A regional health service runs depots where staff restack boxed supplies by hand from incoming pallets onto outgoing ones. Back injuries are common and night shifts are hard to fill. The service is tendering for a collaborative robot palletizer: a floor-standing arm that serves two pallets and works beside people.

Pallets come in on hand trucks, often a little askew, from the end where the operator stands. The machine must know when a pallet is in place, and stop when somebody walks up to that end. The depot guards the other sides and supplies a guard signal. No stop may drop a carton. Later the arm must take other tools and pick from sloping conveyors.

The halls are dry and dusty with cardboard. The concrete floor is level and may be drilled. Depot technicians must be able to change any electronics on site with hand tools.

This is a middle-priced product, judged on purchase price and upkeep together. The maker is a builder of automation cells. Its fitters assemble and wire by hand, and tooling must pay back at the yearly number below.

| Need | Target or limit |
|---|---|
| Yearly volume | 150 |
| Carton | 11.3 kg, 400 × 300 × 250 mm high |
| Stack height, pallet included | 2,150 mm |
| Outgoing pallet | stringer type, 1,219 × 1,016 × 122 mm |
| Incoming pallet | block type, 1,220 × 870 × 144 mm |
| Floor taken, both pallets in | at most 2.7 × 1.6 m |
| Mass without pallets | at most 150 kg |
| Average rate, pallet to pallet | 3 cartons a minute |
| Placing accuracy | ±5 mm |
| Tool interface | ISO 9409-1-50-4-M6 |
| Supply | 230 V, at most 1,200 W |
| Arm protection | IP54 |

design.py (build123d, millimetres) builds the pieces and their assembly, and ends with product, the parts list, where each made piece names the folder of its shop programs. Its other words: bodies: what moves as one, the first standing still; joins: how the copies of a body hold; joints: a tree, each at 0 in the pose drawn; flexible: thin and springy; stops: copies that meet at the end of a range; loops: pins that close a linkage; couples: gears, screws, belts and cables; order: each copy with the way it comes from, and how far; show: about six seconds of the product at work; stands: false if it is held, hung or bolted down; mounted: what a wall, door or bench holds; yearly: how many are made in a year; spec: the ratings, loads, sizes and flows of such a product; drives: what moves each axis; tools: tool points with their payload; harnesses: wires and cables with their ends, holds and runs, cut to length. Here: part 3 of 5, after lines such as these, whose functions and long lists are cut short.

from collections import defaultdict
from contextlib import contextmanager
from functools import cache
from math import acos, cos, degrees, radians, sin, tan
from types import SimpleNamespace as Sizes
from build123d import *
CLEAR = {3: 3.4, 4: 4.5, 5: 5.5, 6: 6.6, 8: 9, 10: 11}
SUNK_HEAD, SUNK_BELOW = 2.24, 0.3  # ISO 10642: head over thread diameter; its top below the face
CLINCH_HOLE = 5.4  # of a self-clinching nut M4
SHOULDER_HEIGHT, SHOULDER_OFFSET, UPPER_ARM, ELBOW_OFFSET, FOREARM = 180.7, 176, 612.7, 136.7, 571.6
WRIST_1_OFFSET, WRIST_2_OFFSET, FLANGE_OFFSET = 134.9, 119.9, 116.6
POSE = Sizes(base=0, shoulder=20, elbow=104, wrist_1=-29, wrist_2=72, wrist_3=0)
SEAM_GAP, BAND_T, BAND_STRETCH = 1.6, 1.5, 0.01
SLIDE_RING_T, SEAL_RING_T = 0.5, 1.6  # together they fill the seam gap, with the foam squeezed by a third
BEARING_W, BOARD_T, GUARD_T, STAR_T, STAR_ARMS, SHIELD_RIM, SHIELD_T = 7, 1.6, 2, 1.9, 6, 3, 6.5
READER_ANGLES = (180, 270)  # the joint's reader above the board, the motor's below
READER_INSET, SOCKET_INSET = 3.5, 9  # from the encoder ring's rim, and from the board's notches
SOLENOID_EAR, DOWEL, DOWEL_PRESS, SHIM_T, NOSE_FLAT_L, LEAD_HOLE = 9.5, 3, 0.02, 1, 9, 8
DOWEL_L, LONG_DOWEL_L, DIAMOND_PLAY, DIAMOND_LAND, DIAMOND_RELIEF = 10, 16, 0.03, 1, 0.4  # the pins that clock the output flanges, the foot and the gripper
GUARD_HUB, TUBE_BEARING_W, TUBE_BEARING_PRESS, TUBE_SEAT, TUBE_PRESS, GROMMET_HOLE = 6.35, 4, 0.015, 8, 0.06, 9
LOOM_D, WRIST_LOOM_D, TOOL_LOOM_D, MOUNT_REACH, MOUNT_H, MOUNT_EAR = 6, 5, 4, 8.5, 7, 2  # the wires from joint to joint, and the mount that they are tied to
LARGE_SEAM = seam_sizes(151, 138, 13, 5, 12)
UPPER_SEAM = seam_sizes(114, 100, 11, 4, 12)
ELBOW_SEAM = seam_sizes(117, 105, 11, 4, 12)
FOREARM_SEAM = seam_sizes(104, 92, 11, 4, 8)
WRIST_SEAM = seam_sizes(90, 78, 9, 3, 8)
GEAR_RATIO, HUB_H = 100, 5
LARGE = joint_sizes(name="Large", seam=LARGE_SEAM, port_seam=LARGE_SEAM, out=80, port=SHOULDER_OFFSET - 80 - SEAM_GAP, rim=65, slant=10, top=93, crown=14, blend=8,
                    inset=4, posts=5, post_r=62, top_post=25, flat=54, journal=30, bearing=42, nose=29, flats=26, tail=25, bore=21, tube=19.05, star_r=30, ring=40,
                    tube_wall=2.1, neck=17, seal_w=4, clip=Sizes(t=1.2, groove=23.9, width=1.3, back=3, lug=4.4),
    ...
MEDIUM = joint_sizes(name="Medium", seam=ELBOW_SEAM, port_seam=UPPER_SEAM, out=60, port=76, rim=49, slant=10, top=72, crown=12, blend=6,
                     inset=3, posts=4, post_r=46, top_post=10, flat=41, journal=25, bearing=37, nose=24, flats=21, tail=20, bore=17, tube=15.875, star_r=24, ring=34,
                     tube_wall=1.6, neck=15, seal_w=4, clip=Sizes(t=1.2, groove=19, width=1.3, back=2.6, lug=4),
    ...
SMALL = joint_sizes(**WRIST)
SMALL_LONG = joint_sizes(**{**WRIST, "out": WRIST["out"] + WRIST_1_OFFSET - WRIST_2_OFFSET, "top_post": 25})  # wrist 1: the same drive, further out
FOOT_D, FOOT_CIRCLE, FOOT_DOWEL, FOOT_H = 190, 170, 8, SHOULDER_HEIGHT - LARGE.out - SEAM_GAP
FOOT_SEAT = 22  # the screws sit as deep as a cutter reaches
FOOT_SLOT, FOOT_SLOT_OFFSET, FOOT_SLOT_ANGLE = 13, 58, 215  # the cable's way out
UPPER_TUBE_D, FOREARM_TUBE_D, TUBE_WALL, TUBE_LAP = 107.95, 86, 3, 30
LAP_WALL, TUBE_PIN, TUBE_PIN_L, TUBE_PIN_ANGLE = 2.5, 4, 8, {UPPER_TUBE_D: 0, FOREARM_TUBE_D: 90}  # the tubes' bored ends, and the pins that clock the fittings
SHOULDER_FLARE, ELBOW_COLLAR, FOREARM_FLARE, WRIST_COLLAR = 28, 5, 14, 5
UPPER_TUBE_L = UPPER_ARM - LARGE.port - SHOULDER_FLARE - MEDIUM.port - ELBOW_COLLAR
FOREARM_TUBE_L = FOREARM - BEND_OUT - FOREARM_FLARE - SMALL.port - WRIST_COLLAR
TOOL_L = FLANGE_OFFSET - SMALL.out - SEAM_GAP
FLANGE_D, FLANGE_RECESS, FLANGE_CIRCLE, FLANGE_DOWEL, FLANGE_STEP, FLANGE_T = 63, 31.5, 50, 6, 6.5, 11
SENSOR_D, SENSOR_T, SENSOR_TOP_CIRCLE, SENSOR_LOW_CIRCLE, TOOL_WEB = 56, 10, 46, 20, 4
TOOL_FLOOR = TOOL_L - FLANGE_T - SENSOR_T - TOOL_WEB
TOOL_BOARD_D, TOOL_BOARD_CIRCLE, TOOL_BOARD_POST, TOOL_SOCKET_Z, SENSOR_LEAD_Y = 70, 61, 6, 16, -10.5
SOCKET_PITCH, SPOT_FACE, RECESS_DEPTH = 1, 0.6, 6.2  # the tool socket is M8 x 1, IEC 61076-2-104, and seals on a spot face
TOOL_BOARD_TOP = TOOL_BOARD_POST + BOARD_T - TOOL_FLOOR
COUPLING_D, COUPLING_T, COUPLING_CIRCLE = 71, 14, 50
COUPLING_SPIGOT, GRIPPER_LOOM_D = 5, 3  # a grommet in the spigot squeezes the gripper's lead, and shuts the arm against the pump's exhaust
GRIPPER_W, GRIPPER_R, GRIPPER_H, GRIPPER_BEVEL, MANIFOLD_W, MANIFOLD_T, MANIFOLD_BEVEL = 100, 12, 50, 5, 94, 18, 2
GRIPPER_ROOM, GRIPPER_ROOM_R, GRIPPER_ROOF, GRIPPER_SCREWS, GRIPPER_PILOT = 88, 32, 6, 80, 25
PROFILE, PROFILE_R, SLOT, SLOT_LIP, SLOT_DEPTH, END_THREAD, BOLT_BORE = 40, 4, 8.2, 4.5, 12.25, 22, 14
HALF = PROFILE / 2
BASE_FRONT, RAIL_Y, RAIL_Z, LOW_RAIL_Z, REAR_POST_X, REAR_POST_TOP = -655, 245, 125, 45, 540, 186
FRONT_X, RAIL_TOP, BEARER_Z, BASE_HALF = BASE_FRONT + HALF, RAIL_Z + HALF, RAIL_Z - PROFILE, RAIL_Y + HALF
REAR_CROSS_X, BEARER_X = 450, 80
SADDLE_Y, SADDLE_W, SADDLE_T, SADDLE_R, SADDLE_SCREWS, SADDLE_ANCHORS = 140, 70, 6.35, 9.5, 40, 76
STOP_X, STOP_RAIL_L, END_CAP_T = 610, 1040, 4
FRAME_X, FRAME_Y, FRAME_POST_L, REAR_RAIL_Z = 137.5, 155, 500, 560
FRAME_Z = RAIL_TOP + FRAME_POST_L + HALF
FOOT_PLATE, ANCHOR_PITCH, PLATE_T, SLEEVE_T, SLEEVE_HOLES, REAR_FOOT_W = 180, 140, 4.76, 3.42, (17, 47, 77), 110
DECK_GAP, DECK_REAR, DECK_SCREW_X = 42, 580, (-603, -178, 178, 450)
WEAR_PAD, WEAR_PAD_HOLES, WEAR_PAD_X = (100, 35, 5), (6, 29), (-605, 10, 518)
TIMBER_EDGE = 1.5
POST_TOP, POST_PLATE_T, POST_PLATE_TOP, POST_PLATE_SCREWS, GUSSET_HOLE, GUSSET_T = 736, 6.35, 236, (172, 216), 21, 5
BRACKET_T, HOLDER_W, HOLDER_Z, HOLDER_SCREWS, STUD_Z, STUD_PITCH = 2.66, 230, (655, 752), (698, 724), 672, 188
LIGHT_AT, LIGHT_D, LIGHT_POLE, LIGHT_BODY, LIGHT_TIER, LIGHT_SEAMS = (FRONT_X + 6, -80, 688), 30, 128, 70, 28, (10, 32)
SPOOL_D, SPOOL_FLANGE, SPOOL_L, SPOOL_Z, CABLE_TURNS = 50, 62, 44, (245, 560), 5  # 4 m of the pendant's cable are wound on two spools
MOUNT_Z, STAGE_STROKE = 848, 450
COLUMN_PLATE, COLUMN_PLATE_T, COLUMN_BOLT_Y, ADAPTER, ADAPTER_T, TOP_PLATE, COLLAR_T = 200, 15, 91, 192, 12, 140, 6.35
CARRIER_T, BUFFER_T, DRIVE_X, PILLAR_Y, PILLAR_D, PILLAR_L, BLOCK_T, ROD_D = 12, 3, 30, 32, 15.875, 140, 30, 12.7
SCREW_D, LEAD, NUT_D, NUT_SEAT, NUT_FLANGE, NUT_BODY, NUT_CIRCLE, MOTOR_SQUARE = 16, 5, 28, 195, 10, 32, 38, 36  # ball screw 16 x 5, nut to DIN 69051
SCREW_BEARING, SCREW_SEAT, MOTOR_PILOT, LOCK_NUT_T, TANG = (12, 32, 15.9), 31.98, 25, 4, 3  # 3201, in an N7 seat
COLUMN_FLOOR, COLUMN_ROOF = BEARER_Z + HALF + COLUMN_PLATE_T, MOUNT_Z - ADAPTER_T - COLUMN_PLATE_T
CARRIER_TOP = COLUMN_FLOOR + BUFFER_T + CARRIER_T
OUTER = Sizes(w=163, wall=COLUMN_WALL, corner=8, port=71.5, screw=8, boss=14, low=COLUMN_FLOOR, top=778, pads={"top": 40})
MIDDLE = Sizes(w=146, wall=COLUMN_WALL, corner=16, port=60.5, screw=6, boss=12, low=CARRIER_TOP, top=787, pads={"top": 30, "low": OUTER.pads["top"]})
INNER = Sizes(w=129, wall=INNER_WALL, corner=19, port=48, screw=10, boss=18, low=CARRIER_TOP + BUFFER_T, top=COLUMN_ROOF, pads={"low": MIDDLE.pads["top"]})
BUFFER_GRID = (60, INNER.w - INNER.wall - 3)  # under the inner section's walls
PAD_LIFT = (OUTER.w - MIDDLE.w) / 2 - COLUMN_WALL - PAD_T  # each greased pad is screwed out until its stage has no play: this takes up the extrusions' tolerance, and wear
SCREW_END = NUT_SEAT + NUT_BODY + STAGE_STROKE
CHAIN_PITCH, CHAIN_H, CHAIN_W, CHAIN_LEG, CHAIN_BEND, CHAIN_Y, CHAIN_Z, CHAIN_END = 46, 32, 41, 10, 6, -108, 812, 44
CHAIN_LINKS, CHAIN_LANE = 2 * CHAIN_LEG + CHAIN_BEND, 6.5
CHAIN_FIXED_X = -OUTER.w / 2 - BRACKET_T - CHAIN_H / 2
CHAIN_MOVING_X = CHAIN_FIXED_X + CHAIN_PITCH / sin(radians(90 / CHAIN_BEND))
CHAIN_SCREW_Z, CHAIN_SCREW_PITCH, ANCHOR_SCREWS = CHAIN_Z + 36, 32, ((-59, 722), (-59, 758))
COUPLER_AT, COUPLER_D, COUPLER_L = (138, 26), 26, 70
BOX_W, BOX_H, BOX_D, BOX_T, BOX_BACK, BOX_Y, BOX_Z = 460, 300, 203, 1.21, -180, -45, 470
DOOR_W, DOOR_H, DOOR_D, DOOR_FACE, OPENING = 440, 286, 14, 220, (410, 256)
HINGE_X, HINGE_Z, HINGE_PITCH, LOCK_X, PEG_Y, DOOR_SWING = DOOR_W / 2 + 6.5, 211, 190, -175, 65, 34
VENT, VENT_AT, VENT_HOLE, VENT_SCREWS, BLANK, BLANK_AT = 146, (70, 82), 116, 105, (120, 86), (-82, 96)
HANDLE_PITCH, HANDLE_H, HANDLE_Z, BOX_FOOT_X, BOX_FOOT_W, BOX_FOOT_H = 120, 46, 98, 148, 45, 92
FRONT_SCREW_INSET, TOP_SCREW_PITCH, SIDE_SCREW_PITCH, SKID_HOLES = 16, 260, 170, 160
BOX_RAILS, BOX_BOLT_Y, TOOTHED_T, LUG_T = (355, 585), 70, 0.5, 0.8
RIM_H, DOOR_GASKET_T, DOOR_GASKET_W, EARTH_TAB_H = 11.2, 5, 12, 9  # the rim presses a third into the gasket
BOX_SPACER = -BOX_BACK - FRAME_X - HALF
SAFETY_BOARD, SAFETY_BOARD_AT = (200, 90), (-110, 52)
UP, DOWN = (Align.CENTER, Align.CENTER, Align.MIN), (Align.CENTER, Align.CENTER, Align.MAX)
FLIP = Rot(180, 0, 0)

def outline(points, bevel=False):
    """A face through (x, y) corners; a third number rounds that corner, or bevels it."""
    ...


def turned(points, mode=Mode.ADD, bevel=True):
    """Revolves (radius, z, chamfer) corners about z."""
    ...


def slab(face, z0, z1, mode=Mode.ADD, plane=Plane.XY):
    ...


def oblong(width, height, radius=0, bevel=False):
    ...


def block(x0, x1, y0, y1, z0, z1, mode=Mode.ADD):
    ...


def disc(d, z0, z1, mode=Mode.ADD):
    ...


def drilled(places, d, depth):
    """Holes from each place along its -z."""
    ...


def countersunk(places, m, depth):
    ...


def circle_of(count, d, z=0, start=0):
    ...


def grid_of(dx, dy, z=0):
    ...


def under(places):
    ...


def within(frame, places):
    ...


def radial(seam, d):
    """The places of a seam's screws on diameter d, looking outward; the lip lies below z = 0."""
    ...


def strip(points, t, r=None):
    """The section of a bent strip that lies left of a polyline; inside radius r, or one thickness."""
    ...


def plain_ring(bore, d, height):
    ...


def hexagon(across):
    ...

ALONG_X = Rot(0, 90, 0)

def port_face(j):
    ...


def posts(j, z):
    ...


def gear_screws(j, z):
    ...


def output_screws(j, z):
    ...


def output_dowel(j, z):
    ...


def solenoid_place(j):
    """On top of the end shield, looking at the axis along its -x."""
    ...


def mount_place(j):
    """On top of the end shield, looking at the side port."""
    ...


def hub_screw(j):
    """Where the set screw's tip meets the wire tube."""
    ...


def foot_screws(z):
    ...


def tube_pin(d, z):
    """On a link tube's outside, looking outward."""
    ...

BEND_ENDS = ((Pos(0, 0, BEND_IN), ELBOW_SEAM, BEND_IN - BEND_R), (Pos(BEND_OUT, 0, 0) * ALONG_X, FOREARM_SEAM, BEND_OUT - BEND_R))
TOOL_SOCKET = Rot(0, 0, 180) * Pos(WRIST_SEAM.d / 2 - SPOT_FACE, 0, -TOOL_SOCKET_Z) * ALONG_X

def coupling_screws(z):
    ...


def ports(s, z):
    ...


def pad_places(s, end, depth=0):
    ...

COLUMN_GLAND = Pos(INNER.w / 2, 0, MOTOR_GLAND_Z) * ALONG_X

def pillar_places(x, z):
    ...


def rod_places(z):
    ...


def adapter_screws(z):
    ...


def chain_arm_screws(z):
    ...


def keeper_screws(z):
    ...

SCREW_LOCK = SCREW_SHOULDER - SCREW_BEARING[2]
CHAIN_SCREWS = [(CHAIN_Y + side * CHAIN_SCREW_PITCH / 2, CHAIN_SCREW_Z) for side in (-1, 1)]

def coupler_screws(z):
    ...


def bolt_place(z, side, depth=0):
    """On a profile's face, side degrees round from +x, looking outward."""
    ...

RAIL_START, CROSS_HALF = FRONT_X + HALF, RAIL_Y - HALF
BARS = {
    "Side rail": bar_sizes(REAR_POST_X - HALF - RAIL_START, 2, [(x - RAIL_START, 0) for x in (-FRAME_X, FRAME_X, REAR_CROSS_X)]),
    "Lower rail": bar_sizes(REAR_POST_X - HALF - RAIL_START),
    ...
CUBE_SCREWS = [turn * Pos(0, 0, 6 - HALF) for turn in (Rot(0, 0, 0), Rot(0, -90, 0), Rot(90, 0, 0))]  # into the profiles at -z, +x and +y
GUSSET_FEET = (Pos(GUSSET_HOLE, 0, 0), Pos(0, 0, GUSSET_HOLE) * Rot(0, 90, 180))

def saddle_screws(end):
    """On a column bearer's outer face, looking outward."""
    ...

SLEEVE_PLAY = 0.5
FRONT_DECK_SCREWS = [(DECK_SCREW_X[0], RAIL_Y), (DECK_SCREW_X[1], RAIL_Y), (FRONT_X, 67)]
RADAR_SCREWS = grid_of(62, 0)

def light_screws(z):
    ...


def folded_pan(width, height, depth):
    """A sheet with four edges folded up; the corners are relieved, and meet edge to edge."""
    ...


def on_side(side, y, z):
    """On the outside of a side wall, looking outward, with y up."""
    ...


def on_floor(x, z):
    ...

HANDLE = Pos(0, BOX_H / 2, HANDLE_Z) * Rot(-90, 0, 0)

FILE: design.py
BOX_BOLTS = [Pos(BOX_Y - y, z - BOX_Z, BOX_T) for z in BOX_RAILS for y in (-BOX_BOLT_Y, BOX_BOLT_Y)]
BLANK_SCREWS = grid_of(BLANK[0] - 16, BLANK[1] - 16)
# What the box holds is: (x, y) on the back wall, and size
UNITS = {"Arm supply": ((-112, -52), (200, 90, 42)), "Lift supply": ((108, -52), (200, 90, 42)), "Computer": ((50, 52), (90, 90, 34)), "Lift driver": ((148, 52), (84, 90, 34))}
GLANDS = {"left pallet": (5, -198), "pendant": (7, -100), "light": (5, -68), "arm": (8, -20), "upper motor": (7, 14), "radar": (5, 48), "right pallet": (5, 79), "lower motor": (7, 110)}
GLAND_Z, INLET, EARTH_STUD = 95, on_floor(200, 120), on_floor(200, 175)
SPARE_ENTRIES = [on_floor(x, 150) for x in (-100, -68, -36)]  # for the line's signals, its stop and guard circuit, and Ethernet
UNIT_EAR, UNIT_EAR_T = 10, 2
FRONT_SCREWS = [*within(Pos(0, 0, BOX_D - HANDLE_Z - FRONT_SCREW_INSET) * HANDLE, grid_of(TOP_SCREW_PITCH, 0)), *within(on_side(-1, 0, BOX_D - FRONT_SCREW_INSET), grid_of(0, SIDE_SCREW_PITCH))]


def unit_screws(name):
    width, height, _ = UNITS[name][1]
    return grid_of(min(width - 22, 120), height + UNIT_EAR)


def safety_board_screws(z):
    return [Pos(x, y, z) for x in (5 - SAFETY_BOARD[0] / 2, 0, SAFETY_BOARD[0] / 2 - 5) for y in (5 - SAFETY_BOARD[1] / 2, SAFETY_BOARD[1] / 2 - 5)]


def make_box_body():
    pan = folded_pan(BOX_W, BOX_H, BOX_D)
    with BuildPart() as body:
        add(pan)
        vents = [on_side(side, *VENT_AT) for side in (-1, 1)]
        drilled(vents, VENT_HOLE, BOX_T)
        drilled([p for vent in vents for p in within(vent, grid_of(VENT_SCREWS, VENT_SCREWS))] + within(on_side(-1, *BLANK_AT), BLANK_SCREWS) + FRONT_SCREWS + [EARTH_STUD], CLEAR[4], BOX_T)
        slab(oblong(BLANK[0] - 30, BLANK[1] - 30, 5), -BOX_T, 0, Mode.SUBTRACT, Plane(on_side(-1, *BLANK_AT)))
        slab(oblong(27.4, 47.4, 1), -BOX_T, 0, Mode.SUBTRACT, Plane(INLET))
        drilled(within(HANDLE, grid_of(HANDLE_PITCH, 0)), CLEAR[6], BOX_T)
        drilled([on_floor(x, GLAND_Z) for _, x in GLANDS.values()] + SPARE_ENTRIES, 16.3, BOX_T)
        drilled(BOX_BOLTS, CLEAR[8], BOX_T)
        drilled([Pos(*at, BOX_T) * p for name, (at, _) in UNITS.items() for p in unit_screws(name)], CLINCH_HOLE, BOX_T)
        drilled(within(Pos(*SAFETY_BOARD_AT), safety_board_screws(BOX_T)), CLEAR[3], BOX_T)
    return body.part


def flat_frame(outside, inside, t):
    with BuildPart() as frame:
        slab(oblong(*outside), 0, t)
        slab(oblong(*inside), 0, t, Mode.SUBTRACT)
    return frame.part


def make_box_front_frame():
    return flat_frame((BOX_W, BOX_H, 2), (*OPENING, 6), BOX_T)


def make_door_gasket():
    return flat_frame(*[(OPENING[0] + 3 + w, OPENING[1] + 3 + w, 4) for w in (DOOR_GASKET_W, -DOOR_GASKET_W)], DOOR_GASKET_T)


def make_box_rim():
    """Two of these stand on edge round the opening."""
    x, y = OPENING[0] / 2 + 1, OPENING[1] / 2 + 1
    with BuildPart() as rim:
        slab(strip([(-x, y), (x, y), (x, -y)], BOX_T), 0, RIM_H)
    return rim.part


def make_earth_tab():
    with BuildPart() as tab:
        disc(8, 0, 1)
        block(-3.15, 3.15, -0.4, 0.4, 1, EARTH_TAB_H)
    return tab.part


def make_box_door():
    """Its outer face is at z = 0."""
    pan = folded_pan(DOOR_W, DOOR_H, DOOR_D)
    with BuildPart() as door:
        add(pan)
        drilled([Pos(LOCK_X, 0, BOX_T)], 16.3, BOX_T)
        drilled(within(Pos(0, -PEG_Y), grid_of(STUD_PITCH, 0, BOX_T)), CLEAR[5], BOX_T)
    return door.part


def hinge_half(lug, pin):
    """A weld-on barrel along z, with its lug toward -x."""
    with BuildPart() as half:
        disc(11, 0, 30)
        block(-lug, 0, -2.5, 2.5, 0, 30)
        if pin:
            disc(6, 30, 50)
        else:
            disc(6.1, 0, 22, Mode.SUBTRACT)
    return half.part


def make_lock_barrel():
    with BuildPart() as barrel:
        turned([(5.05, -14), (8, -14), (8, 0), (14, 0), (13, 4), (7.05, 4), (7.05, 0), (5.05, 0)])
    return barrel.part


def make_lock_cam():
    grip = BOX_D - DOOR_FACE
    with BuildPart() as cam:
        turned([(0, grip), (7, grip), (7, -14.1), (5, -14.1), (5, 0), (7, 0), (7, 3.5), (0, 3.5)])
        block(-5, 5, -1, 1, 0.5, 3.5, Mode.SUBTRACT)
        slab(oblong(7, 7), grip - 2.5, grip)
        drilled([Pos(0, 0, grip - 2.5) * FLIP], 4, 10)
    return cam.part


def make_lock_tongue():
    with BuildPart() as tongue:
        slab(Pos(-15, 0) * oblong(48, 18, 5), 0, 2.5)
        slab(oblong(7.1, 7.1), 0, 2.5, Mode.SUBTRACT)
    return tongue.part


LOCK = "quarter-turn cabinet lock M16, with detents"


def make_box_handle():
    w = HANDLE_PITCH / 2
    with BuildPart() as handle:
        slab(outline([(-w - 8, 0), (8 - w, 0), (8 - w, HANDLE_H - 12, 10), (w - 8, HANDLE_H - 12, 10), (w - 8, 0), (w + 8, 0), (w + 8, HANDLE_H, 22), (-w - 8, HANDLE_H, 22)]), -9, 9, plane=Plane.XZ)
        fillet([e for e in handle.edges() if e.center().Z > 1 and abs(e.center().Y) > 8], 4)
        drilled(under(grid_of(HANDLE_PITCH, 0)), 6, 14)
    return handle.part


def make_box_foot():
    """A skid; its two upper ends, at z = 0, are welded under the box."""
    with BuildPart() as foot:
        slab(strip([(-97, 0), (-97, -BOX_FOOT_H), (97, -BOX_FOOT_H), (97, 0)], BRACKET_T), -BOX_FOOT_W / 2, BOX_FOOT_W / 2, plane=Plane.YZ)
        for side in (-1, 1):
            slab(outline([(side * BOX_FOOT_W / 2, 18 - BOX_FOOT_H), (side * BOX_FOOT_W / 2, 0), (side * (BOX_FOOT_W / 2 - 7), 0)]), -100, 100, Mode.SUBTRACT, Plane.XZ)
        drilled(under(grid_of(0, SKID_HOLES, -BOX_FOOT_H)), CLEAR[8], BRACKET_T)
    return foot.part


def make_vent_grille():
    with BuildPart() as grille:
        slab(oblong(VENT, VENT, 5), 0, 7)
        chamfer(grille.faces().sort_by(Axis.Z)[-1].edges(), 2)
        for rows, width in ((range(-4, 5), VENT - 18), ((-6, -5, 5, 6), VENT_SCREWS - 16)):
            with Locations(*[(side * (width / 4 + 0.75), 10 * k, 3.5) for k in rows for side in (-1, 1)]):
                Box(width / 2 - 1.5, 6.5, 7, mode=Mode.SUBTRACT)
        countersunk(grid_of(VENT_SCREWS, VENT_SCREWS, 7), 4, 7)
    return grille.part


def make_box_fan():
    with BuildPart() as fan:
        slab(oblong(120, 120, 6), 0, 25)
        disc(VENT_HOLE, 0, 25, Mode.SUBTRACT)
        disc(42, 0, 24)
        with PolarLocations(39, 4, 45):
            Box(42, 4, 3, align=UP)
        with Locations(*[p * Rot(38, 0, 0) for p in circle_of(7, 73, 14)]):
            Box(38, 24, 1.5)
        drilled(grid_of(VENT_SCREWS, VENT_SCREWS, 25), CLEAR[4], 25)
    return fan.part


def make_blanking_plate():
    with BuildPart() as plate:
        slab(oblong(*BLANK, 4), 0, PLATE_T)
        drilled(under(BLANK_SCREWS), 4, PLATE_T)
    return plate.part


def make_mains_inlet():
    with BuildPart() as inlet:
        slab(oblong(27, 47, 1), -26, 0)
        slab(oblong(31, 51, 2), 0, 3)
        block(-14.2, 14.2, -6, 6, -BOX_T - 2, -BOX_T - 0.05)  # the catches
        slab(Pos(0, -10) * oblong(23, 17, 3, bevel=True), -14, 3, Mode.SUBTRACT)
        block(-9, 9, 8, 20, 3, 6)
    return inlet.part


def boxed_unit(name):
    """A vented case on four ears, with a row of terminals along the lower edge of its lid."""
    width, height, depth = UNITS[name][1]
    with BuildPart() as unit:
        slab(oblong(width, height, 2), 0, depth)
        block(-38, 38, 4 - height / 2, 16 - height / 2, depth, depth + 8)
        with Locations((0, 12, depth)):
            with GridLocations(9, 0, int(width / 9) - 2, 1):
                Box(4, 44, 2, mode=Mode.SUBTRACT)
        with Locations(*unit_screws(name)):
            Box(UNIT_EAR, UNIT_EAR, UNIT_EAR_T, align=UP)
        drilled(under(unit_screws(name)), CLEAR[4], UNIT_EAR_T)
    return unit.part


def make_safety_board():
    with BuildPart() as board:
        slab(oblong(*SAFETY_BOARD, 3), 0, BOARD_T)
        drilled(safety_board_screws(BOARD_T), 3.2, BOARD_T)
    return board.part


def make_board_spacer():
    with BuildPart() as spacer:
        slab(hexagon(5.5), 0, 12)
        Hole(1.5)
    return spacer.part


def make_box_spacer():
    return plain_ring(CLEAR[8], 22, BOX_SPACER)


# ================================================================ pallets: x = 0 at the stop rail, y = 0 at the base
def timber(x0, x1, y0, y1, z0, z1):
    """A board or block; its eased edges mark the seams."""
    sawn = Pos(x0, y0, z0) * Solid.make_box(x1 - x0, y1 - y0, z1 - z0)
    add(sawn.chamfer(TIMBER_EDGE, None, sawn.edges().filter_by(Plane.XY)))


def make_stringer_pallet():
    length, width, board, stringer = 1219, 1016, 16, 90
    top = [(73 - length, 146), (-73, 146), *[(k * 168 - length / 2, 89) for k in range(-2, 3)]]
    bottom = top[:2] + [(k * 208 - length / 2, 89) for k in (-1, 0, 1)]
    rows = (-19, -width / 2, 19 - width)
    with BuildPart() as pallet:
        for y in rows:
            timber(-length, 0, y - 19, y + 19, board, board + stringer)
        for x in (250 - length, -250):  # fork notches
            slab(Pos(x, board) * oblong(196, 80, 24), 0, width, Mode.SUBTRACT, Plane.XZ)
        for boards, z in ((bottom, 0), (top, board + stringer)):
            for x, w in boards:
                timber(x - w / 2, x + w / 2, -width, 0, z, z + board)
        drilled([Pos(x + dx, y, 2 * board + stringer) for x, w in top for dx in ((-38, 0, 38) if w > 100 else (-15, 15)) for y in rows], 9, 2)  # sunk nails
    return pallet.part


def make_block_pallet():
    length, width, board, riser, wide, narrow = 1220, 870, 22, 78, 160, 115
    runners = ((narrow / 2, narrow), (width / 2, wide), (width - narrow / 2, narrow))
    with BuildPart() as pallet:
        for y, w in runners:
            timber(-length, 0, y - w / 2, y + w / 2, 0, board)
        for x in (wide / 2 - length, -length / 2, -wide / 2):
            for y, w in runners:
                timber(x - wide / 2, x + wide / 2, y - w / 2, y + w / 2, board, board + riser)
            timber(x - wide / 2, x + wide / 2, 0, width, board + riser, 2 * board + riser)
        for k, w in enumerate((wide, narrow, wide, narrow, wide)):
            y = wide / 2 + k * (width - wide) / 4
            timber(-length, 0, y - w / 2, y + w / 2, 2 * board + riser, 3 * board + riser)
    return pallet.part


# ================================================================ places, bodies and order of assembly
# The screws of arm and column are set with medium thread locker, which is not listed as a join
PLACES, BODIES, JOINS, SCREWS, STEPS = defaultdict(list), defaultdict(list, base=[]), [], {}, [[]]
JOINTS, COUPLES, DRIVES, STOPS = [], [], [], []
X, Y, Z = Vector(1, 0, 0), Vector(0, 1, 0), Vector(0, 0, 1)


def spot(place, x=0, y=0, z=0):
    return [round(v, 4) for v in (place * Pos(x, y, z)).position]


def heading(place, x=0, y=0, z=1):
    return [round(v, 6) for v in ((place * Pos(x, y, z)).position - place.position).normalized()]


def facing(origin, z, x):
    return Plane(Vector(origin), x, z).location


def put(piece, places, body="base", way=(0, 0, 1), travel=40, join=None, together=False, then=(), **words):
    """Places copies, each coming in from its own way; then: the rest of that way; together: in the step before, as parts of one unit."""
    names, steps = [], {}
    for place in places if isinstance(places, list) else [places]:
        PLACES[piece].append(place)
        names.append(f"{piece}-{len(PLACES[piece])}")
        steps.setdefault(tuple(heading(place, *way)), []).append(names[-1])
    BODIES[body] += names
    JOINS.extend([name, *join] for name in names if join)
    if together:
        STEPS[-1][-1]["put"] += names
    else:
        for side, copies in steps.items():
            way_in = {"path": [[v * travel for v in side], *map(list, then)]} if then else {"from": list(side), "travel": travel}
            STEPS[-1].append({"put": copies, **(words or way_in)})
    return names if isinstance(places, list) else names[0]


def screw(kind, m, length, places, body="base", clear=2, **words):
    standard = {"Cap": "ISO4762", "Button": "ISO7380", "Sunk": "ISO10642"}[kind]
    SCREWS[f"{kind} screw M{m}x{length}"] = (standard, m, length)
    return put(f"{kind} screw M{m}x{length}", [p * Pos(0, 0, -SUNK_BELOW * (kind == "Sunk")) for p in places], body, travel=length + clear, **words)


@contextmanager
def group(name, side=(0, 0, 1), travel=100, **words):
    """Built aside, then put in as one."""
    STEPS.append([])
    yield STEPS[-1]
    steps = STEPS.pop()
    STEPS[-1] += [{"group": name, "steps": steps}, {"put": ["@" + name], **(words or {"from": list(side), "travel": travel})}]


def hinge(name, on, moves, place, **words):
    JOINTS.append({"name": name, "type": "hinge", "on": on, "moves": moves, "at": spot(place), "axis": heading(place), **words})


BELOW = (0, 0, -1)

# ---------------------------------------------------------------- base
NUT_STEPS = {}


def bar(piece, start, along, x, side=Z, travel=60):
    """A profile, with the slot nuts that are slid into it beforehand."""
    place = facing(start, along, x)
    with group(f"{piece.lower()} {len(PLACES[piece]) + 1}", side, travel) as steps:
        name = put(piece, place)
    NUT_STEPS[name] = (steps, along, BARS[piece].length)
    return Sizes(name=name, seats=[place * bolt_place(*b, SLOT_DEPTH + 0.5) for b in BARS[piece].bolts])


def nuts(profile, m, faces, turn=1):
    """Slot nuts under the places given on a profile's faces."""
    steps, along, length = NUT_STEPS[profile.name]
    STEPS.append(steps)
    put(f"Slot nut M{m}", [facing(p.position, heading(p), along * turn) for p in faces], way=(turn, 0, 0), travel=length + 20, together=len(steps) > 1)
    STEPS.pop()


def fasten(profile, faces, thickness, kind="Button", m=8, length=16, turn=1, **words):
    nuts(profile, m, faces, turn)
    screw(kind, m, length, [p * Pos(0, 0, thickness) for p in faces], **words)


def bolts(seats):
    screw("Cap", 8, 45, list(seats), clear=15)


def gusset(corner, first, along_first, second, along_second):
    place = facing(corner, along_second, along_first)
    put("Gusset", place, way=(1, 0, 1))
    for profile, foot, along in zip((first, second), GUSSET_FEET, (along_first, along_second)):
        if profile:
            fasten(profile, [place * foot], GUSSET_T, then=[along * 45])
    return place


def cube(x, y, z):
    place = Pos(x, y, z) * Rot(0, 0, {(True, True): 0, (False, True): 90, (False, False): 180, (True, False): 270}[x < 0, y < 0])
    put("Corner cube", place, travel=50)
    return within(place, CUBE_SCREWS)


SIDES = (-1, 1)
low_rails = {s: bar("Lower rail", (RAIL_START, s * RAIL_Y, LOW_RAIL_Z), X, Y) for s in SIDES}
bearers = {s: bar("Column bearer", (s * BEARER_X, -BASE_HALF, BEARER_Z), Y, Z) for s in SIDES}
for end, bearer in bearers.items():
    put("Lock washer", bearer.seats)
    screw("Cap", 8, 40, [p * Pos(0, 0, 2) for p in bearer.seats])
    for s in SIDES:
        nuts(low_rails[s], 8, [Pos(end * BEARER_X, s * RAIL_Y, LOW_RAIL_Z + HALF)])
legs, rear_posts, side_rails, frame_posts = {}, {}, {}, {}
for s in SIDES:
    legs[s] = bar("Front leg", (FRONT_X, s * RAIL_Y, PLATE_T), Z, X, -X)
    rear_posts[s] = bar("Rear post", (REAR_POST_X, s * RAIL_Y, PLATE_T), Z, X, X)
    side_rails[s] = bar("Side rail", (RAIL_START, s * RAIL_Y, RAIL_Z), X, Y * s)
    bolts(legs[s].seats + rear_posts[s].seats[:2])
    bar("Stop stub", (REAR_POST_X + HALF, s * RAIL_Y, BEARER_Z), X, Y, X)
    bolts(rear_posts[s].seats[2:])
stop_rail = bar("Stop rail", (STOP_X + HALF, -STOP_RAIL_L / 2, BEARER_Z), Y, X, X)
bolts(stop_rail.seats)
put("End cap", [facing((STOP_X + HALF, s * STOP_RAIL_L / 2, BEARER_Z), Y * s, X) for s in SIDES], join=(stop_rail.name, "press"))
front_cross = bar("Crossmember", (FRONT_X, -CROSS_HALF, RAIL_Z), Y, -Z)
for s in SIDES:
    screw("Button", 8, 20, cube(FRONT_X, s * RAIL_Y, RAIL_Z))
frame_cross = {}

for end in SIDES:
    with group(f"{'front' if end < 0 else 'rear'} portal"):
        frame_cross[end] = bar("Crossmember", (end * FRAME_X, CROSS_HALF, RAIL_Z), -Y, -Z)
        for s in SIDES:
            frame_posts[end, s] = bar("Frame post", (end * FRAME_X, s * FRAME_Y, RAIL_TOP), Z, X)
        bolts(frame_cross[end].seats[:2])
bar("Crossmember", (REAR_CROSS_X, CROSS_HALF, RAIL_Z), -Y, -Z)
centre_rail = bar("Centre rail", (RAIL_START, 0, RAIL_Z), X, Y)
bolts(side_rails[-1].seats + side_rails[1].seats + [front_cross.seats[2], frame_cross[-1].seats[2]])
FOOT_PLATES = []
for s in SIDES:
    for name, x, leg, turn, side, clamps in (("Front", FRONT_X, legs[s], 0, s, [(z, a) for z in SLEEVE_HOLES[::2] for a in (90 * s, 180)]),
                                             ("Rear", REAR_POST_X, rear_posts[s], 180, -s, [(z, -90 * s) for z in SLEEVE_HOLES[:2]])):
        at = Pos(x, s * RAIL_Y, PLATE_T)
        with group(f"{name.lower()} {'left' if s > 0 else 'right'} foot", BELOW):
            FOOT_PLATES.append(put(f"{name} foot plate", at * (Pos(0, 0, -PLATE_T) if s > 0 else FLIP)))
            put(f"{name} foot sleeve", at * Pos(0, -side * SLEEVE_PLAY / 2) * Rot(0, 0, turn), join=(FOOT_PLATES[-1], "weld"))  # MIG fillet
        fasten(leg, [at * bolt_place(*c) for c in clamps], SLEEVE_T + 0.02, m=6, length=12)
    FOOT_PLATES.append(put("Column saddle", Pos(0, s * SADDLE_Y), way=BELOW, travel=100))
    for end in SIDES:
        fasten(bearers[end], within(Pos(0, s * SADDLE_Y), saddle_screws(end)), SADDLE_T)
        gusset((end * FRAME_X, s * (FRAME_Y + HALF), RAIL_TOP), frame_cross[end], Y * s, frame_posts[end, s], Z)
    gusset((REAR_POST_X - HALF, s * RAIL_Y, RAIL_TOP), side_rails[s], -X, rear_posts[s], Z)
    put("End cap", Pos(REAR_POST_X, s * RAIL_Y, REAR_POST_TOP), join=(rear_posts[s].name, "press"))
    for x, turn in zip(WEAR_PAD_X, (1, 1, -1)):
        pad = facing((x, s * BASE_HALF, RAIL_Z), Y * s, X * turn)
        put("Wear pad", pad)
        fasten(side_rails[s], [pad * Pos(hole, 0) for hole in WEAR_PAD_HOLES], WEAR_PAD[2], "Sunk", 6, turn=turn)
PALLET_SENSORS = {s: facing((REAR_POST_X + HALF, s * RAIL_Y, REAR_POST_TOP - 18), X, Z) for s in SIDES}
for s, place in PALLET_SENSORS.items():
    put("Pallet sensor", place)
    fasten(rear_posts[s], [place], 15, m=6, length=25)

# ---------------------------------------------------------------- lift column
LOWER_DRIVE, UPPER_DRIVE = Pos(-DRIVE_X, 0, COLUMN_FLOOR), Pos(DRIVE_X, 0, COLUMN_ROOF) * FLIP


def lift_drive(name, other, at, body, side):
    """Gear motor, thrust bearing and screw; the screw is run into its nut on the middle section, and pushes out the sleeve that kept the balls in."""
    spindle, top = f"{name} screw", at * Pos(0, 0, PILLAR_L)
    nut = put("Ball nut", at * Pos(0, 0, NUT_SEAT), "middle", BELOW)
    screw("Cap", 5, 20, within(at, under(circle_of(4, NUT_CIRCLE, NUT_SEAT - NUT_FLANGE, 45))), "middle")
    with group(f"{name} drive", heading(at, *BELOW), 520):
        seat = put("Bearing block", top, body)
        put("Screw bearing outer ring", top * Pos(0, 0, BLOCK_T - SCREW_BEARING[2]), body, join=(seat, "press"))
        ring = put("Screw bearing inner ring", top * Pos(0, 0, BLOCK_T - SCREW_BEARING[2]), spindle, together=True)
        screw("Button", 5, 8, within(top, keeper_screws(BLOCK_T)), body)
        ball_screw = put("Ball screw", at, spindle, join=(ring, "press"))
        put("Shaft lock nut", at * Pos(0, 0, SCREW_LOCK), spindle, BELOW)
        motor = put("Lift motor", top, body, BELOW)
        shaft = put("Lift motor shaft", top, spindle, together=True)
        screw("Cap", 4, 12, within(top, under(grid_of(MOTOR_SQUARE, MOTOR_SQUARE, -4))), body)
        put("Drive pillar", within(at, pillar_places(0, 0)), body, BELOW, 150)
        screw("Cap", 8, 45, within(top, pillar_places(0, BLOCK_T)), body)
    washer = put("Stop washer", at * Pos(0, 0, SCREW_END), spindle, travel=10)
    screw("Button", 8, 16, [at * Pos(0, 0, SCREW_END + 3)], spindle)
    JOINTS.append({"name": name, "type": "slide", "on": side[0], "moves": side[1], "at": [0, 0, OUTER.top], "axis": [0, 0, 1], "range": [0, STAGE_STROKE],
                   "after": {other: 0}})  # the other stage needn't move first: its brake holds it anywhere
    hinge(spindle, body, spindle, at)
    COUPLES.append({"follows": spindle, "drive": name, "ratio": -360 / LEAD, "between": [ball_screw, nut], "unit": True})
    DRIVES.append({"joint": name, "by": [motor, shaft], "rated": 1500, "peak": 1750, "speed": 40, "brake": True})  # 1.4 N m at 4.5 A push 1580 N, and the driver's 5 A push 1750 N; the brake holds 3700 N
    STOPS.append({"joint": name, "at": STAGE_STROKE, "between": [nut, washer]})


def section_with_pads(piece, s, body):
    at = Pos(0, 0, s.low)
    with group(piece.lower(), BELOW if s is INNER else Z, 760):
        section = put(piece, at, body)
        for end in s.pads:
            places = within(at, pad_places(s, end, -PAD_LIFT) if end == "low" else under(pad_places(s, end, s.wall + PAD_LIFT)))
            adjusters = put("Pad adjuster", places, body, travel=8)
            JOINS.extend([pad, adjuster, "press"] for pad, adjuster in zip(put("Slide pad", places, body, travel=8), adjusters))
    return section


with group("column", travel=700):
    lower_plate, upper_plate = Pos(0, 0, COLUMN_FLOOR + NUT_SEAT), Pos(DRIVE_X, 0, COLUMN_ROOF - NUT_SEAT - CARRIER_T)
    put("Lower nut plate", lower_plate, "middle")
    put("Push rod", within(lower_plate, pillar_places(DRIVE_X, CARRIER_T)), "middle")
    put("Upper nut plate", upper_plate, "middle")
    screw("Cap", 8, 25, within(lower_plate, under(pillar_places(DRIVE_X, 0))) + within(upper_plate, pillar_places(0, CARRIER_T)), "middle")
    put("Tie rod", rod_places(CARRIER_TOP), "middle", BELOW)
    screw("Cap", 6, 25, within(lower_plate, rod_places(CARRIER_T)), "middle")
    lift_drive("lower lift", "upper lift", LOWER_DRIVE, "base", ("base", "middle"))
    lift_drive("upper lift", "lower lift", UPPER_DRIVE, "top", ("middle", "top"))
    inner_section = section_with_pads("Inner section", INNER, "top")
    with group("carrier", BELOW):
        carrier = put("Carrier plate", Pos(0, 0, CARRIER_TOP - CARRIER_T), "middle")
        upper_buffers = put("Rubber buffer", under(grid_of(*BUFFER_GRID, CARRIER_TOP)), "middle", BELOW, join=(carrier, "glue"))
        lower_buffers = put("Rubber buffer", grid_of(*BUFFER_GRID, CARRIER_TOP - CARRIER_T), "middle", BELOW, join=(carrier, "glue"))
    screw("Sunk", 6, 25, under(rod_places(CARRIER_TOP - CARRIER_T)), "middle")
    section_with_pads("Middle section", MIDDLE, "middle")
    screw("Cap", 6, 20, under(ports(MIDDLE, CARRIER_TOP - CARRIER_T + 6.5)), "middle")
    section_with_pads("Outer section", OUTER, "base")
    bottom_plate = put("Column bottom plate", Pos(0, 0, COLUMN_FLOOR - COLUMN_PLATE_T), way=BELOW)
    screw("Sunk", 8, 40, under(ports(OUTER, COLUMN_FLOOR - COLUMN_PLATE_T)))
    screw("Sunk", 8, 30, under(pillar_places(-DRIVE_X, COLUMN_FLOOR - COLUMN_PLATE_T)))
    for piece, s, body, length in (("Outer collar", OUTER, "base", 20), ("Middle collar", MIDDLE, "middle", 25)):
        put(piece, Pos(0, 0, s.top), body, travel=60)
        screw("Button", s.screw, length, ports(s, s.top + COLLAR_T), body)
    column_gland = put("Gland 7", COLUMN_GLAND, "top")
    put("Column top plate", Pos(0, 0, COLUMN_ROOF), "top")
    screw("Sunk", 10, 45, ports(INNER, COLUMN_ROOF + COLUMN_PLATE_T), "top")
    screw("Sunk", 8, 30, pillar_places(DRIVE_X, COLUMN_ROOF + COLUMN_PLATE_T), "top")
STOPS += [{"joint": "lower lift", "at": 0, "between": [lower_buffers[0], bottom_plate]}, {"joint": "upper lift", "at": 0, "between": [inner_section, upper_buffers[0]]}]
for end, bearer in bearers.items():
    fasten(bearer, [Pos(end * BEARER_X, s * COLUMN_BOLT_Y, BEARER_Z + HALF) for s in SIDES], COLUMN_PLATE_T, "Cap", length=25)
ON_COLUMN_FRONT = facing((-OUTER.w / 2 - BRACKET_T, 0, 0), X, Y)
put("Chain anchor", ON_COLUMN_FRONT, way=BELOW)
screw("Button", 5, 8, [ON_COLUMN_FRONT * Pos(*p) * FLIP for p in ANCHOR_SCREWS])

# ---------------------------------------------------------------- frame, deck and post
box_rails = {}
for end, z in ((1, REAR_RAIL_Z), *[(-1, z) for z in BOX_RAILS]):
    box_rails[z] = bar("Frame cross rail", (end * FRAME_X, HALF - FRAME_Y, z), Y, X, X * end)
    for s in SIDES:
        gusset((end * FRAME_X, s * (FRAME_Y - HALF), z - HALF), box_rails[z], Y * -s, frame_posts[end, s], -Z)
cube_seats = [cube(end * FRAME_X, s * FRAME_Y, FRAME_Z) for end in SIDES for s in SIDES]
screw("Button", 8, 20, [seats[0] for seats in cube_seats])
top_rails = {}
for s in SIDES:
    top_rails[s] = bar("Frame cross rail", (s * FRAME_X, HALF - FRAME_Y, FRAME_Z), Y, X)
    bar("Frame side rail", (HALF - FRAME_X, s * FRAME_Y, FRAME_Z), X, Y)
screw("Button", 8, 20, [seat for seats in cube_seats for seat in seats[1:]])

post = bar("Pendant post", (FRONT_X, 0, RAIL_TOP), Z, X)
ON_POST = facing((BASE_FRONT, 0, 0), -X, -Y)
put("Post plate", ON_POST * Pos(0, RAIL_Z))
for s in SIDES:
    fasten(front_cross, [ON_POST * Pos(s * HALF, RAIL_Z)], POST_PLATE_T, "Sunk", 6, turn=-s)
fasten(post, [ON_POST * Pos(x, z) for x in (-HALF, HALF) for z in POST_PLATE_SCREWS], POST_PLATE_T, m=6)
screw("Button", 8, 50, [gusset((RAIL_START, 0, RAIL_TOP), centre_rail, X, None, Z) * GUSSET_FEET[1] * Pos(0, 0, GUSSET_T)])
RADAR = ON_POST * Pos(0, RAIL_Z, POST_PLATE_T)
put("Radar sensor", RADAR)
screw("Cap", 4, 16, within(RADAR * Pos(0, 0, 10), RADAR_SCREWS))
put("Rear deck", Pos(0, 0, RAIL_TOP))
for s in SIDES:
    put("Front deck", Pos(0, 0, RAIL_TOP) * (Pos() if s > 0 else Pos(0, 0, PLATE_T) * FLIP), way=(0, 0, s), travel=60, then=[Y * 25 * s, X * -20, Y * 280 * s])
    fasten(side_rails[s], [Pos(x, s * RAIL_Y, RAIL_TOP) for x in DECK_SCREW_X], PLATE_T)
    fasten(front_cross, [Pos(FRONT_X, s * FRONT_DECK_SCREWS[2][1], RAIL_TOP)], PLATE_T)
with group("holder", -X, 40):
    put("Pendant holder", ON_POST)
    stud_places = within(ON_POST * Pos(0, STUD_Z), grid_of(STUD_PITCH, 0))
    holder_studs = put("Hanger stud", [p * Pos(0, 0, BRACKET_T) for p in stud_places])
    screw("Button", 5, 12, under(stud_places))
fasten(post, [ON_POST * Pos(x, z) for x in (-HALF, HALF) for z in HOLDER_SCREWS], BRACKET_T, m=6, length=12, turn=-1)
put("Post end cap", Pos(FRONT_X, 0, POST_TOP), join=(post.name, "press"))
spools = [facing((FRONT_X, -PROFILE, z), -Y, X) for z in SPOOL_Z]
put("Cable spool", spools)
fasten(post, spools, SPOOL_L, "Cap", 6, 55)
LIGHT = Pos(*LIGHT_AT)
put("Light bracket", LIGHT, way=(1, 0, 0))
fasten(post, [facing((FRONT_X, -PROFILE, LIGHT_AT[2] + z), -Y, X) for z in (-22, -50)], PLATE_T, m=6)
put("Light pole", LIGHT)
put("Light tiers", LIGHT * Pos(0, 0, LIGHT_POLE + LIGHT_BODY), together=True)
put("Light top", LIGHT * Pos(0, 0, LIGHT_POLE + LIGHT_BODY + 3 * LIGHT_TIER), together=True)
screw("Button", 4, 8, within(LIGHT, light_screws(4)))


def tie_blocks(profile, points, out, groove):
    places = [facing(p, out, groove) for p in points]
    return list(zip(put("Tie block", places, travel=20, join=(profile.name, "snap")), places))


TIE_BLOCKS = {
    "frame": tie_blocks(top_rails[-1], [(-FRAME_X - HALF, CHAIN_Y + s * CHAIN_LANE, FRAME_Z) for s in SIDES], -X, Y),
    "bearer": tie_blocks(bearers[-1], [(-BEARER_X, -5, BEARER_Z - HALF)], -Z, Y),
    "on the rail": tie_blocks(centre_rail, [(x, 0, RAIL_TOP) for x in (-400, -510)], Z, X),
    "under the rail": tie_blocks(centre_rail, [(x, 0, RAIL_Z - HALF) for x in (-430, -570)], -Z, X),
    **{("side", s): tie_blocks(low_rails[s], [(x, s * CROSS_HALF, LOW_RAIL_Z) for x in (-140, 150, 440)], Y * -s, X) for s in SIDES},
    "post": tie_blocks(post, [(RAIL_START, -HALF, z) for z in (270, 410, 550)], X, Z),
}

# ---------------------------------------------------------------- adapter and energy chain
UNDER_ADAPTER = Pos(0, 0, MOUNT_Z - ADAPTER_T)
with group("adapter"):
    adapter = put("Arm adapter", UNDER_ADAPTER, "top")
    for dowel, place in zip(("Foot dowel", "Foot diamond pin"), circle_of(2, FOOT_CIRCLE, MOUNT_Z - 9)):
        put(dowel, place, "top", join=(adapter, "press"))
    put("Chain arm", UNDER_ADAPTER, "top", BELOW)
    screw("Button", 6, 16, within(UNDER_ADAPTER, under(chain_arm_screws(-PLATE_T))), "top")
    put("Arm coupler", UNDER_ADAPTER * Pos(*COUPLER_AT), "top")
    screw("Button", 4, 8, within(UNDER_ADAPTER, coupler_screws(4)), "top")
screw("Sunk", 10, 25, adapter_screws(MOUNT_Z), "top")


def chain_bends(rise):
    """The angle at each pin of the chain, from the fixed end, when the moving end has risen so far."""
    start, span = CHAIN_LEG + 0.5 - rise / 2 / CHAIN_PITCH, CHAIN_BEND
    for _ in range(8):  # the bend settles where both ends meet their brackets
        turned_by = [min(max(k - start, 0), span) * 180 / span for k in range(CHAIN_LINKS + 1)]
        span *= (CHAIN_MOVING_X - CHAIN_FIXED_X) / CHAIN_PITCH / sum(sin(radians(a)) for a in turned_by[1:])
        start -= (rise / CHAIN_PITCH + sum(cos(radians(a)) for a in turned_by[1:])) / 2
    return [b - a for a, b in zip(turned_by, turned_by[1:])]


link = facing((CHAIN_FIXED_X, CHAIN_Y, CHAIN_Z), X, -Z)
put("Chain fixed end", link, way=(-1, 0, 0))
screw("Button", 4, 12, [ON_COLUMN_FRONT * Pos(*p, BRACKET_T) for p in CHAIN_SCREWS])
for k, angle in enumerate(chain_bends(0), 1):
    link *= Rot(0, -angle, 0)
    put("Chain link", link, f"chain link {k}", in_place="opened")  # its cheeks are sprung over the pins, and the stops that limit its bend are not drawn
    hinge(f"chain {k}", f"chain link {k - 1}" if k > 1 else "base", f"chain link {k}", link * Rot(90, 0, 0), range=[-angle - 2, 180 / CHAIN_BEND - angle + 2], limp=True)
    link *= Pos(CHAIN_PITCH, 0, 0)
put("Chain moving end", link, "top", in_place="opened")
LOOPS = [{"between": [f"chain link {CHAIN_LINKS}", "top"], "at": spot(link), "axis": [0, 1, 0]}]
screw("Button", 4, 12, [Pos(CHAIN_MOVING_X + CHAIN_H / 2 + PLATE_T, *p) * ALONG_X for p in CHAIN_SCREWS], "top")

# ---------------------------------------------------------------- arm
ONTO_PORT = Rot(0, -90, 0) * FLIP  # from a joint's axis to the next wrist, whose side port looks back along it
BASE_JOINT = Pos(0, 0, MOUNT_Z + SHOULDER_HEIGHT) * Rot(0, 0, 90 + POSE.base)
SHOULDER = BASE_JOINT * Pos(SHOULDER_OFFSET, 0, 0) * ALONG_X * Rot(0, 0, 180 - POSE.shoulder)
ELBOW = SHOULDER * Pos(UPPER_ARM, 0, 0) * Rot(0, 0, 180)
BEND = ELBOW * Pos(0, 0, -ELBOW_OFFSET) * Rot(0, 0, 180 + POSE.elbow)
WRIST_1 = BEND * Pos(FOREARM, 0, 0) * Rot(0, 180, 0)
WRIST_2 = WRIST_1 * Pos(0, 0, -WRIST_1_OFFSET) * Rot(0, 0, POSE.wrist_1) * ONTO_PORT
WRIST_3 = WRIST_2 * Pos(0, 0, -WRIST_2_OFFSET) * Rot(0, 0, POSE.wrist_2) * ONTO_PORT
TOOL = WRIST_3 * Pos(0, 0, -SMALL.out - SEAM_GAP) * Rot(0, 0, POSE.wrist_3)
FLANGE = TOOL * Pos(0, 0, -TOOL_L)
GRIPPER = FLANGE * Pos(0, 0, -COUPLING_T - GRIPPER_H)
MANIFOLD = GRIPPER * Pos(0, 0, -MANIFOLD_T)
MODULES = {}


def joint_module(name, j, at, body, output, lip, side, limits=(-360, 360)):
    """One joint, built on the bench. Its housing belongs to body, its output to the link whose lip is given."""
    size, rotor, level = j.name, f"{name} rotor", lambda z: at * Pos(0, 0, z)
    face, g = lip * Pos(0, 0, j.inset + SEAM_GAP), j.gear
    with group(f"{name} joint", side, 40):
        housing = put("Long wrist housing" if j is SMALL_LONG else f"{size} housing", at, body)
        stator = put(f"{size} stator", level(j.stack), body, travel=110, join=(housing, "glue"))
        _, winding = put(f"{size} end winding", [level(j.stack) * FLIP, level(j.stack + j.motor.stack)], body, together=True)
        put(f"{size} circular spline", level(j.face), body, BELOW, 80)
        flexspline = put(f"{size} flexspline", face, output, together=True)
        cam = put(f"{size} wave generator", level(j.face), rotor, together=True)
        screw("Cap", g.screw, 4 * g.screw, within(at, under(gear_screws(j, j.seat - g.flange))), body)
        with group(rotor, heading(at), 130):
            shaft = put(f"{size} rotor shaft", level(j.front_bearing), rotor, join=(cam, "glue"))  # the flats drive; retaining compound takes up their play
            magnets = put(f"{size} rotor", level(j.stack), rotor, travel=70, join=(shaft, "glue"))
            for z, way in ((j.front_bearing, BELOW), (j.rear_bearing, (0, 0, 1))):
                put(f"{size} bearing inner ring", level(z), rotor, way, join=(shaft, "press"))
                put(f"{size} bearing outer ring", level(z), body, together=True)
        put(f"{size} shaft seal", level(j.shaft_seal), output, BELOW, 50, join=(flexspline, "press"))
        put(f"{size} preload wave washer", level(j.rear_bearing + BEARING_W), body, travel=70)
        shield = put(f"{size} end shield", level(j.deck), body, travel=70)
        put("Lead grommet", within(at, circle_of(1, 2 * j.lead_r, j.deck - 1.5, j.sector)), body, travel=70, join=(shield, "press"))
        spring = put(f"{size} brake spring", level(j.spring_seat), rotor, travel=60)
        star = put(f"{size} brake star", level(j.star), f"{name} brake star", travel=60)
        put(f"{size} brake shim washer", level(j.star + STAR_T), rotor, travel=60)
        put(f"{size} circlip", level(j.circlip), rotor, travel=60, join=(shaft, "snap"))  # takes the spring's force
        put(f"{size} motor encoder ring", level(j.motor_ring), rotor, travel=60, join=(shaft, "glue"))  # unloaded; a removable retaining compound
        brake = level(j.deck) * solenoid_place(j)
        solenoid = put("Brake solenoid", brake, body, travel=60)
        put("Brake pin", brake, body, together=True)
        screw("Cap", 3, 8, within(brake, grid_of(0, 2 * SOLENOID_EAR, 1.5)), body)
        mount = put("Tie mount", level(j.deck) * mount_place(j), body, travel=60)
        screw("Cap", 3, 8, [level(j.deck + MOUNT_EAR) * mount_place(j)], body)
        put("Standoff 15", within(at, posts(j, j.deck + SHIELD_RIM)), body, travel=70)
        with group(f"{name} board", heading(at), 60):
            board = put(f"{size} drive board", level(j.board), body)
            upper, lower = (Rot(0, 0, angle) * Pos(j.ring / 2 - READER_INSET, 0, 0) for angle in READER_ANGLES)
            put("Encoder reader", [level(j.board) * lower * FLIP, level(j.board + BOARD_T) * upper], body, join=(board, "solder"))
        put("Standoff 10", within(at, posts(j, j.board + BOARD_T)), body, travel=50)
        with group(f"{name} output", heading(at, *BELOW), 160):
            flange = put(f"{size} output flange", lip, output)
            put("Joint dowel", within(face, output_dowel(j, -DOWEL_L / 2)), output, join=(flange, "press"))
            tube = put(f"{size} wire tube", face * Pos(0, 0, j.tube_start - j.face), output, join=(flange, "press"))
        screw("Cap", g.output_screw, 12 if size == "Small" else 16, within(lip, under(output_screws(j, -2.4))), output)
        with group(f"{name} encoder", heading(at), 50):  # comes off again when the board is changed
            put(f"{size} joint encoder ring", level(j.joint_ring), output)
            put("Set screw M3x5", level(j.joint_ring) * hub_screw(j), output, travel=20)
        with group(f"{name} guard", heading(at), 50):  # the bearing centres it before the standoffs are tightened
            guard = put(f"{size} guard plate", level(j.guard), body)
            put(f"{size} tube bearing outer ring", level(j.guard), body, BELOW, join=(guard, "press"))
            put(f"{size} tube bearing inner ring", level(j.guard), output, together=True)
            grommet = put(f"Loom grommet {TOOL_LOOM_D if output == 'tool' else WRIST_LOOM_D if size == 'Small' else LOOM_D}", level(j.guard + GUARD_HUB), body, join=(guard, "press"))
        put(f"Standoff {j.top_post}", within(at, posts(j, j.guard + GUARD_T)), body)
    carried = name in ("base", "shoulder")  # these two housings turn about their own outputs
    hinge(name, *((output, body) if carried else (body, output)), at, range=list(limits))
    hinge(rotor, body, rotor, at)
    hinge(f"{name} brake slip", rotor, f"{name} brake star", at, holds_by=[spring, star])
    COUPLES.append({"follows": rotor, "drive": name, "ratio": GEAR_RATIO if carried else -GEAR_RATIO, "between": [cam, flexspline], "unit": True})
    DRIVES.append({"joint": name, "by": [stator, magnets], "rated": g.rated, "peak": g.peak, "speed": j.speed, "brake": True})
    MODULES[name] = Sizes(j=j, at=at, body=body, housing=housing, board=board, winding=winding, solenoid=solenoid, tube=tube, guard=f"@{name} guard", grommet=grommet, mount=mount)


BANDS = []


def close_seam(band, seam, lip, body, owner):
    screw("Sunk", seam.screw, seam.length, within(lip, radial(seam, seam.neck)), body)
    BANDS.append((f"{band} seam band", lip * Pos(0, 0, -seam.lip), body, owner))


def seal(size, lip, body, way=(0, 0, 1)):
    """A foam ring presses a PTFE ring against the end of the joint's housing; the output flange centres both."""
    rings = [("seal", SLIDE_RING_T + SEAL_RING_T), ("slide", SLIDE_RING_T)]
    for ring, below in rings[::way[2]]:
        put(f"{size} {ring} ring", lip * Pos(0, 0, SEAM_GAP - below), body, way)


def bonded_tube(name, d, length, first, start, flare, second, end, body):
    with group(name.lower(), heading(start), 40):
        tube = put(name, start * Pos(0, 0, flare), body)
        for piece, place, z in ((first, start, TUBE_LAP / 2), (second, end, length - TUBE_LAP / 2)):
            fitting = put(piece, place, body, BELOW, join=(tube, "glue"))
            put("Tube dowel", start * tube_pin(d, flare + z) * Pos(0, 0, -TUBE_PIN_L - 0.1), body, join=(fitting, "press"))


FOOT_LIP, BEND_LIP, BEND_PORT = Pos(0, 0, MOUNT_Z + FOOT_H), BEND * BEND_ENDS[0][0], BEND * BEND_ENDS[1][0]
BASE_PORT, SHOULDER_PORT, ELBOW_PORT = BASE_JOINT * port_face(LARGE), SHOULDER * port_face(LARGE), ELBOW * port_face(MEDIUM)
WRIST_PORTS = [wrist * port_face(SMALL) for wrist in (WRIST_1, WRIST_2, WRIST_3)]
IN_THE_SLOT = Pos(0, 0, MOUNT_Z + FOOT_SLOT / 2) * Rot(0, 0, FOOT_SLOT_ANGLE) * Pos(0, FOOT_SLOT_OFFSET)
FOOT_GROMMET = IN_THE_SLOT * Pos(FOOT_SLOT_OFFSET, 0) * ALONG_X
with group("arm foot"):
    foot = put("Arm foot", Pos(0, 0, MOUNT_Z), "top")
    foot_grommet = put("Foot grommet", FOOT_GROMMET, "top", (1, 0, 0), join=(foot, "press"))
put("Lock washer", foot_screws(MOUNT_Z + FOOT_SEAT), "top", travel=90)
screw("Cap", 8, 35, foot_screws(MOUNT_Z + FOOT_SEAT + 2), "top")
seal("Large", FOOT_LIP, "top")
joint_module("base", LARGE, BASE_JOINT, "shoulder link", "top", FOOT_LIP, Z)
close_seam("Large", LARGE_SEAM, FOOT_LIP, "top", foot)
seal("Large", BASE_PORT, "shoulder link")
joint_module("shoulder", LARGE, SHOULDER, "upper arm", "shoulder link", BASE_PORT, heading(BASE_PORT))
close_seam("Large", LARGE_SEAM, BASE_PORT, "shoulder link", MODULES["base"].housing)
bonded_tube("Upper arm tube", UPPER_TUBE_D, UPPER_TUBE_L, "Shoulder fitting", SHOULDER_PORT, SHOULDER_FLARE, "Elbow fitting", ELBOW_PORT, "upper arm")
close_seam("Large", LARGE_SEAM, SHOULDER_PORT, "upper arm", MODULES["shoulder"].housing)
joint_module("elbow", MEDIUM, ELBOW, "upper arm", "forearm", BEND_LIP, heading(SHOULDER_PORT), (-160 - POSE.elbow, 160 - POSE.elbow))  # further on, the forearm meets the upper arm
close_seam("Upper arm", UPPER_SEAM, ELBOW_PORT, "upper arm", MODULES["elbow"].housing)
seal("Medium", BEND_LIP, "forearm", BELOW)
bend = put("Elbow bend", BEND, "forearm", BELOW)
close_seam("Elbow", ELBOW_SEAM, BEND_LIP, "forearm", bend)
bonded_tube("Forearm tube", FOREARM_TUBE_D, FOREARM_TUBE_L, "Forearm fitting", BEND_PORT, FOREARM_FLARE, "Wrist fitting", WRIST_PORTS[0], "forearm")
close_seam("Forearm", FOREARM_SEAM, BEND_PORT, "forearm", bend)
joint_module("wrist 1", SMALL_LONG, WRIST_1, "forearm", "wrist 1 link", WRIST_PORTS[1], heading(BEND_PORT))
close_seam("Wrist", WRIST_SEAM, WRIST_PORTS[0], "forearm", MODULES["wrist 1"].housing)
seal("Small", WRIST_PORTS[1], "wrist 1 link", BELOW)
joint_module("wrist 2", SMALL, WRIST_2, "wrist 1 link", "wrist 2 link", WRIST_PORTS[2], heading(WRIST_1, *BELOW))
close_seam("Wrist", WRIST_SEAM, WRIST_PORTS[1], "wrist 1 link", MODULES["wrist 2"].housing)
seal("Small", WRIST_PORTS[2], "wrist 2 link", BELOW)
joint_module("wrist 3", SMALL, WRIST_3, "wrist 2 link", "tool", TOOL, heading(WRIST_2, *BELOW))
close_seam("Wrist", WRIST_SEAM, WRIST_PORTS[2], "wrist 2 link", MODULES["wrist 3"].housing)
seal("Small", TOOL, "tool", BELOW)

with group("tool end", heading(TOOL, *BELOW), 40):
    tool_housing = put("Tool housing", TOOL, "tool")
    put("Force sensor", FLANGE * Pos(0, 0, FLANGE_T), "tool", BELOW)
    screw("Button", 4, 10, within(TOOL, circle_of(6, SENSOR_TOP_CIRCLE, -TOOL_FLOOR, 30)), "tool")
    put("Tool flange", FLANGE, "tool", BELOW)
    screw("Sunk", 4, 12, within(FLANGE, under(circle_of(6, SENSOR_LOW_CIRCLE, RECESS_DEPTH))), "tool")
    put("Standoff 6", within(TOOL, circle_of(3, TOOL_BOARD_CIRCLE, -TOOL_FLOOR)), "tool")
    put("Tool board", TOOL * Pos(0, 0, TOOL_BOARD_POST - TOOL_FLOOR), "tool")
    first, *others = within(TOOL, circle_of(3, TOOL_BOARD_CIRCLE, TOOL_BOARD_TOP))
    screw("Button", 3, 6, others, "tool")
    TOOL_MOUNT = first * Rot(0, 0, -90)
    tool_mount = put("Tie mount", TOOL_MOUNT, "tool")
    screw("Cap", 3, 8, [TOOL_MOUNT * Pos(0, 0, MOUNT_EAR)], "tool")
    put("Tool socket", TOOL * TOOL_SOCKET, "tool")
close_seam("Wrist", WRIST_SEAM, TOOL, "tool", tool_housing)
COUPLING, GRIPPER_GROMMET = FLANGE * Pos(0, 0, -COUPLING_T), FLANGE * Pos(0, 0, COUPLING_SPIGOT)
with group("coupling", heading(TOOL, *BELOW), 30):
    coupling = put("Gripper coupling", COUPLING, "tool")
    put("Tool dowel", within(FLANGE, circle_of(1, FLANGE_CIRCLE, -10)), "tool", join=(coupling, "press"))
    gripper_grommet = put(f"Loom grommet {GRIPPER_LOOM_D}", GRIPPER_GROMMET, "tool", join=(coupling, "press"))
screw("Cap", 6, 16, within(COUPLING, under(circle_of(4, FLANGE_CIRCLE, 7, 45))), "tool")
put("Gripper housing", GRIPPER, "tool", BELOW)
screw("Cap", 5, 16, within(GRIPPER, under(coupling_screws(GRIPPER_H - GRIPPER_ROOF))), "tool")
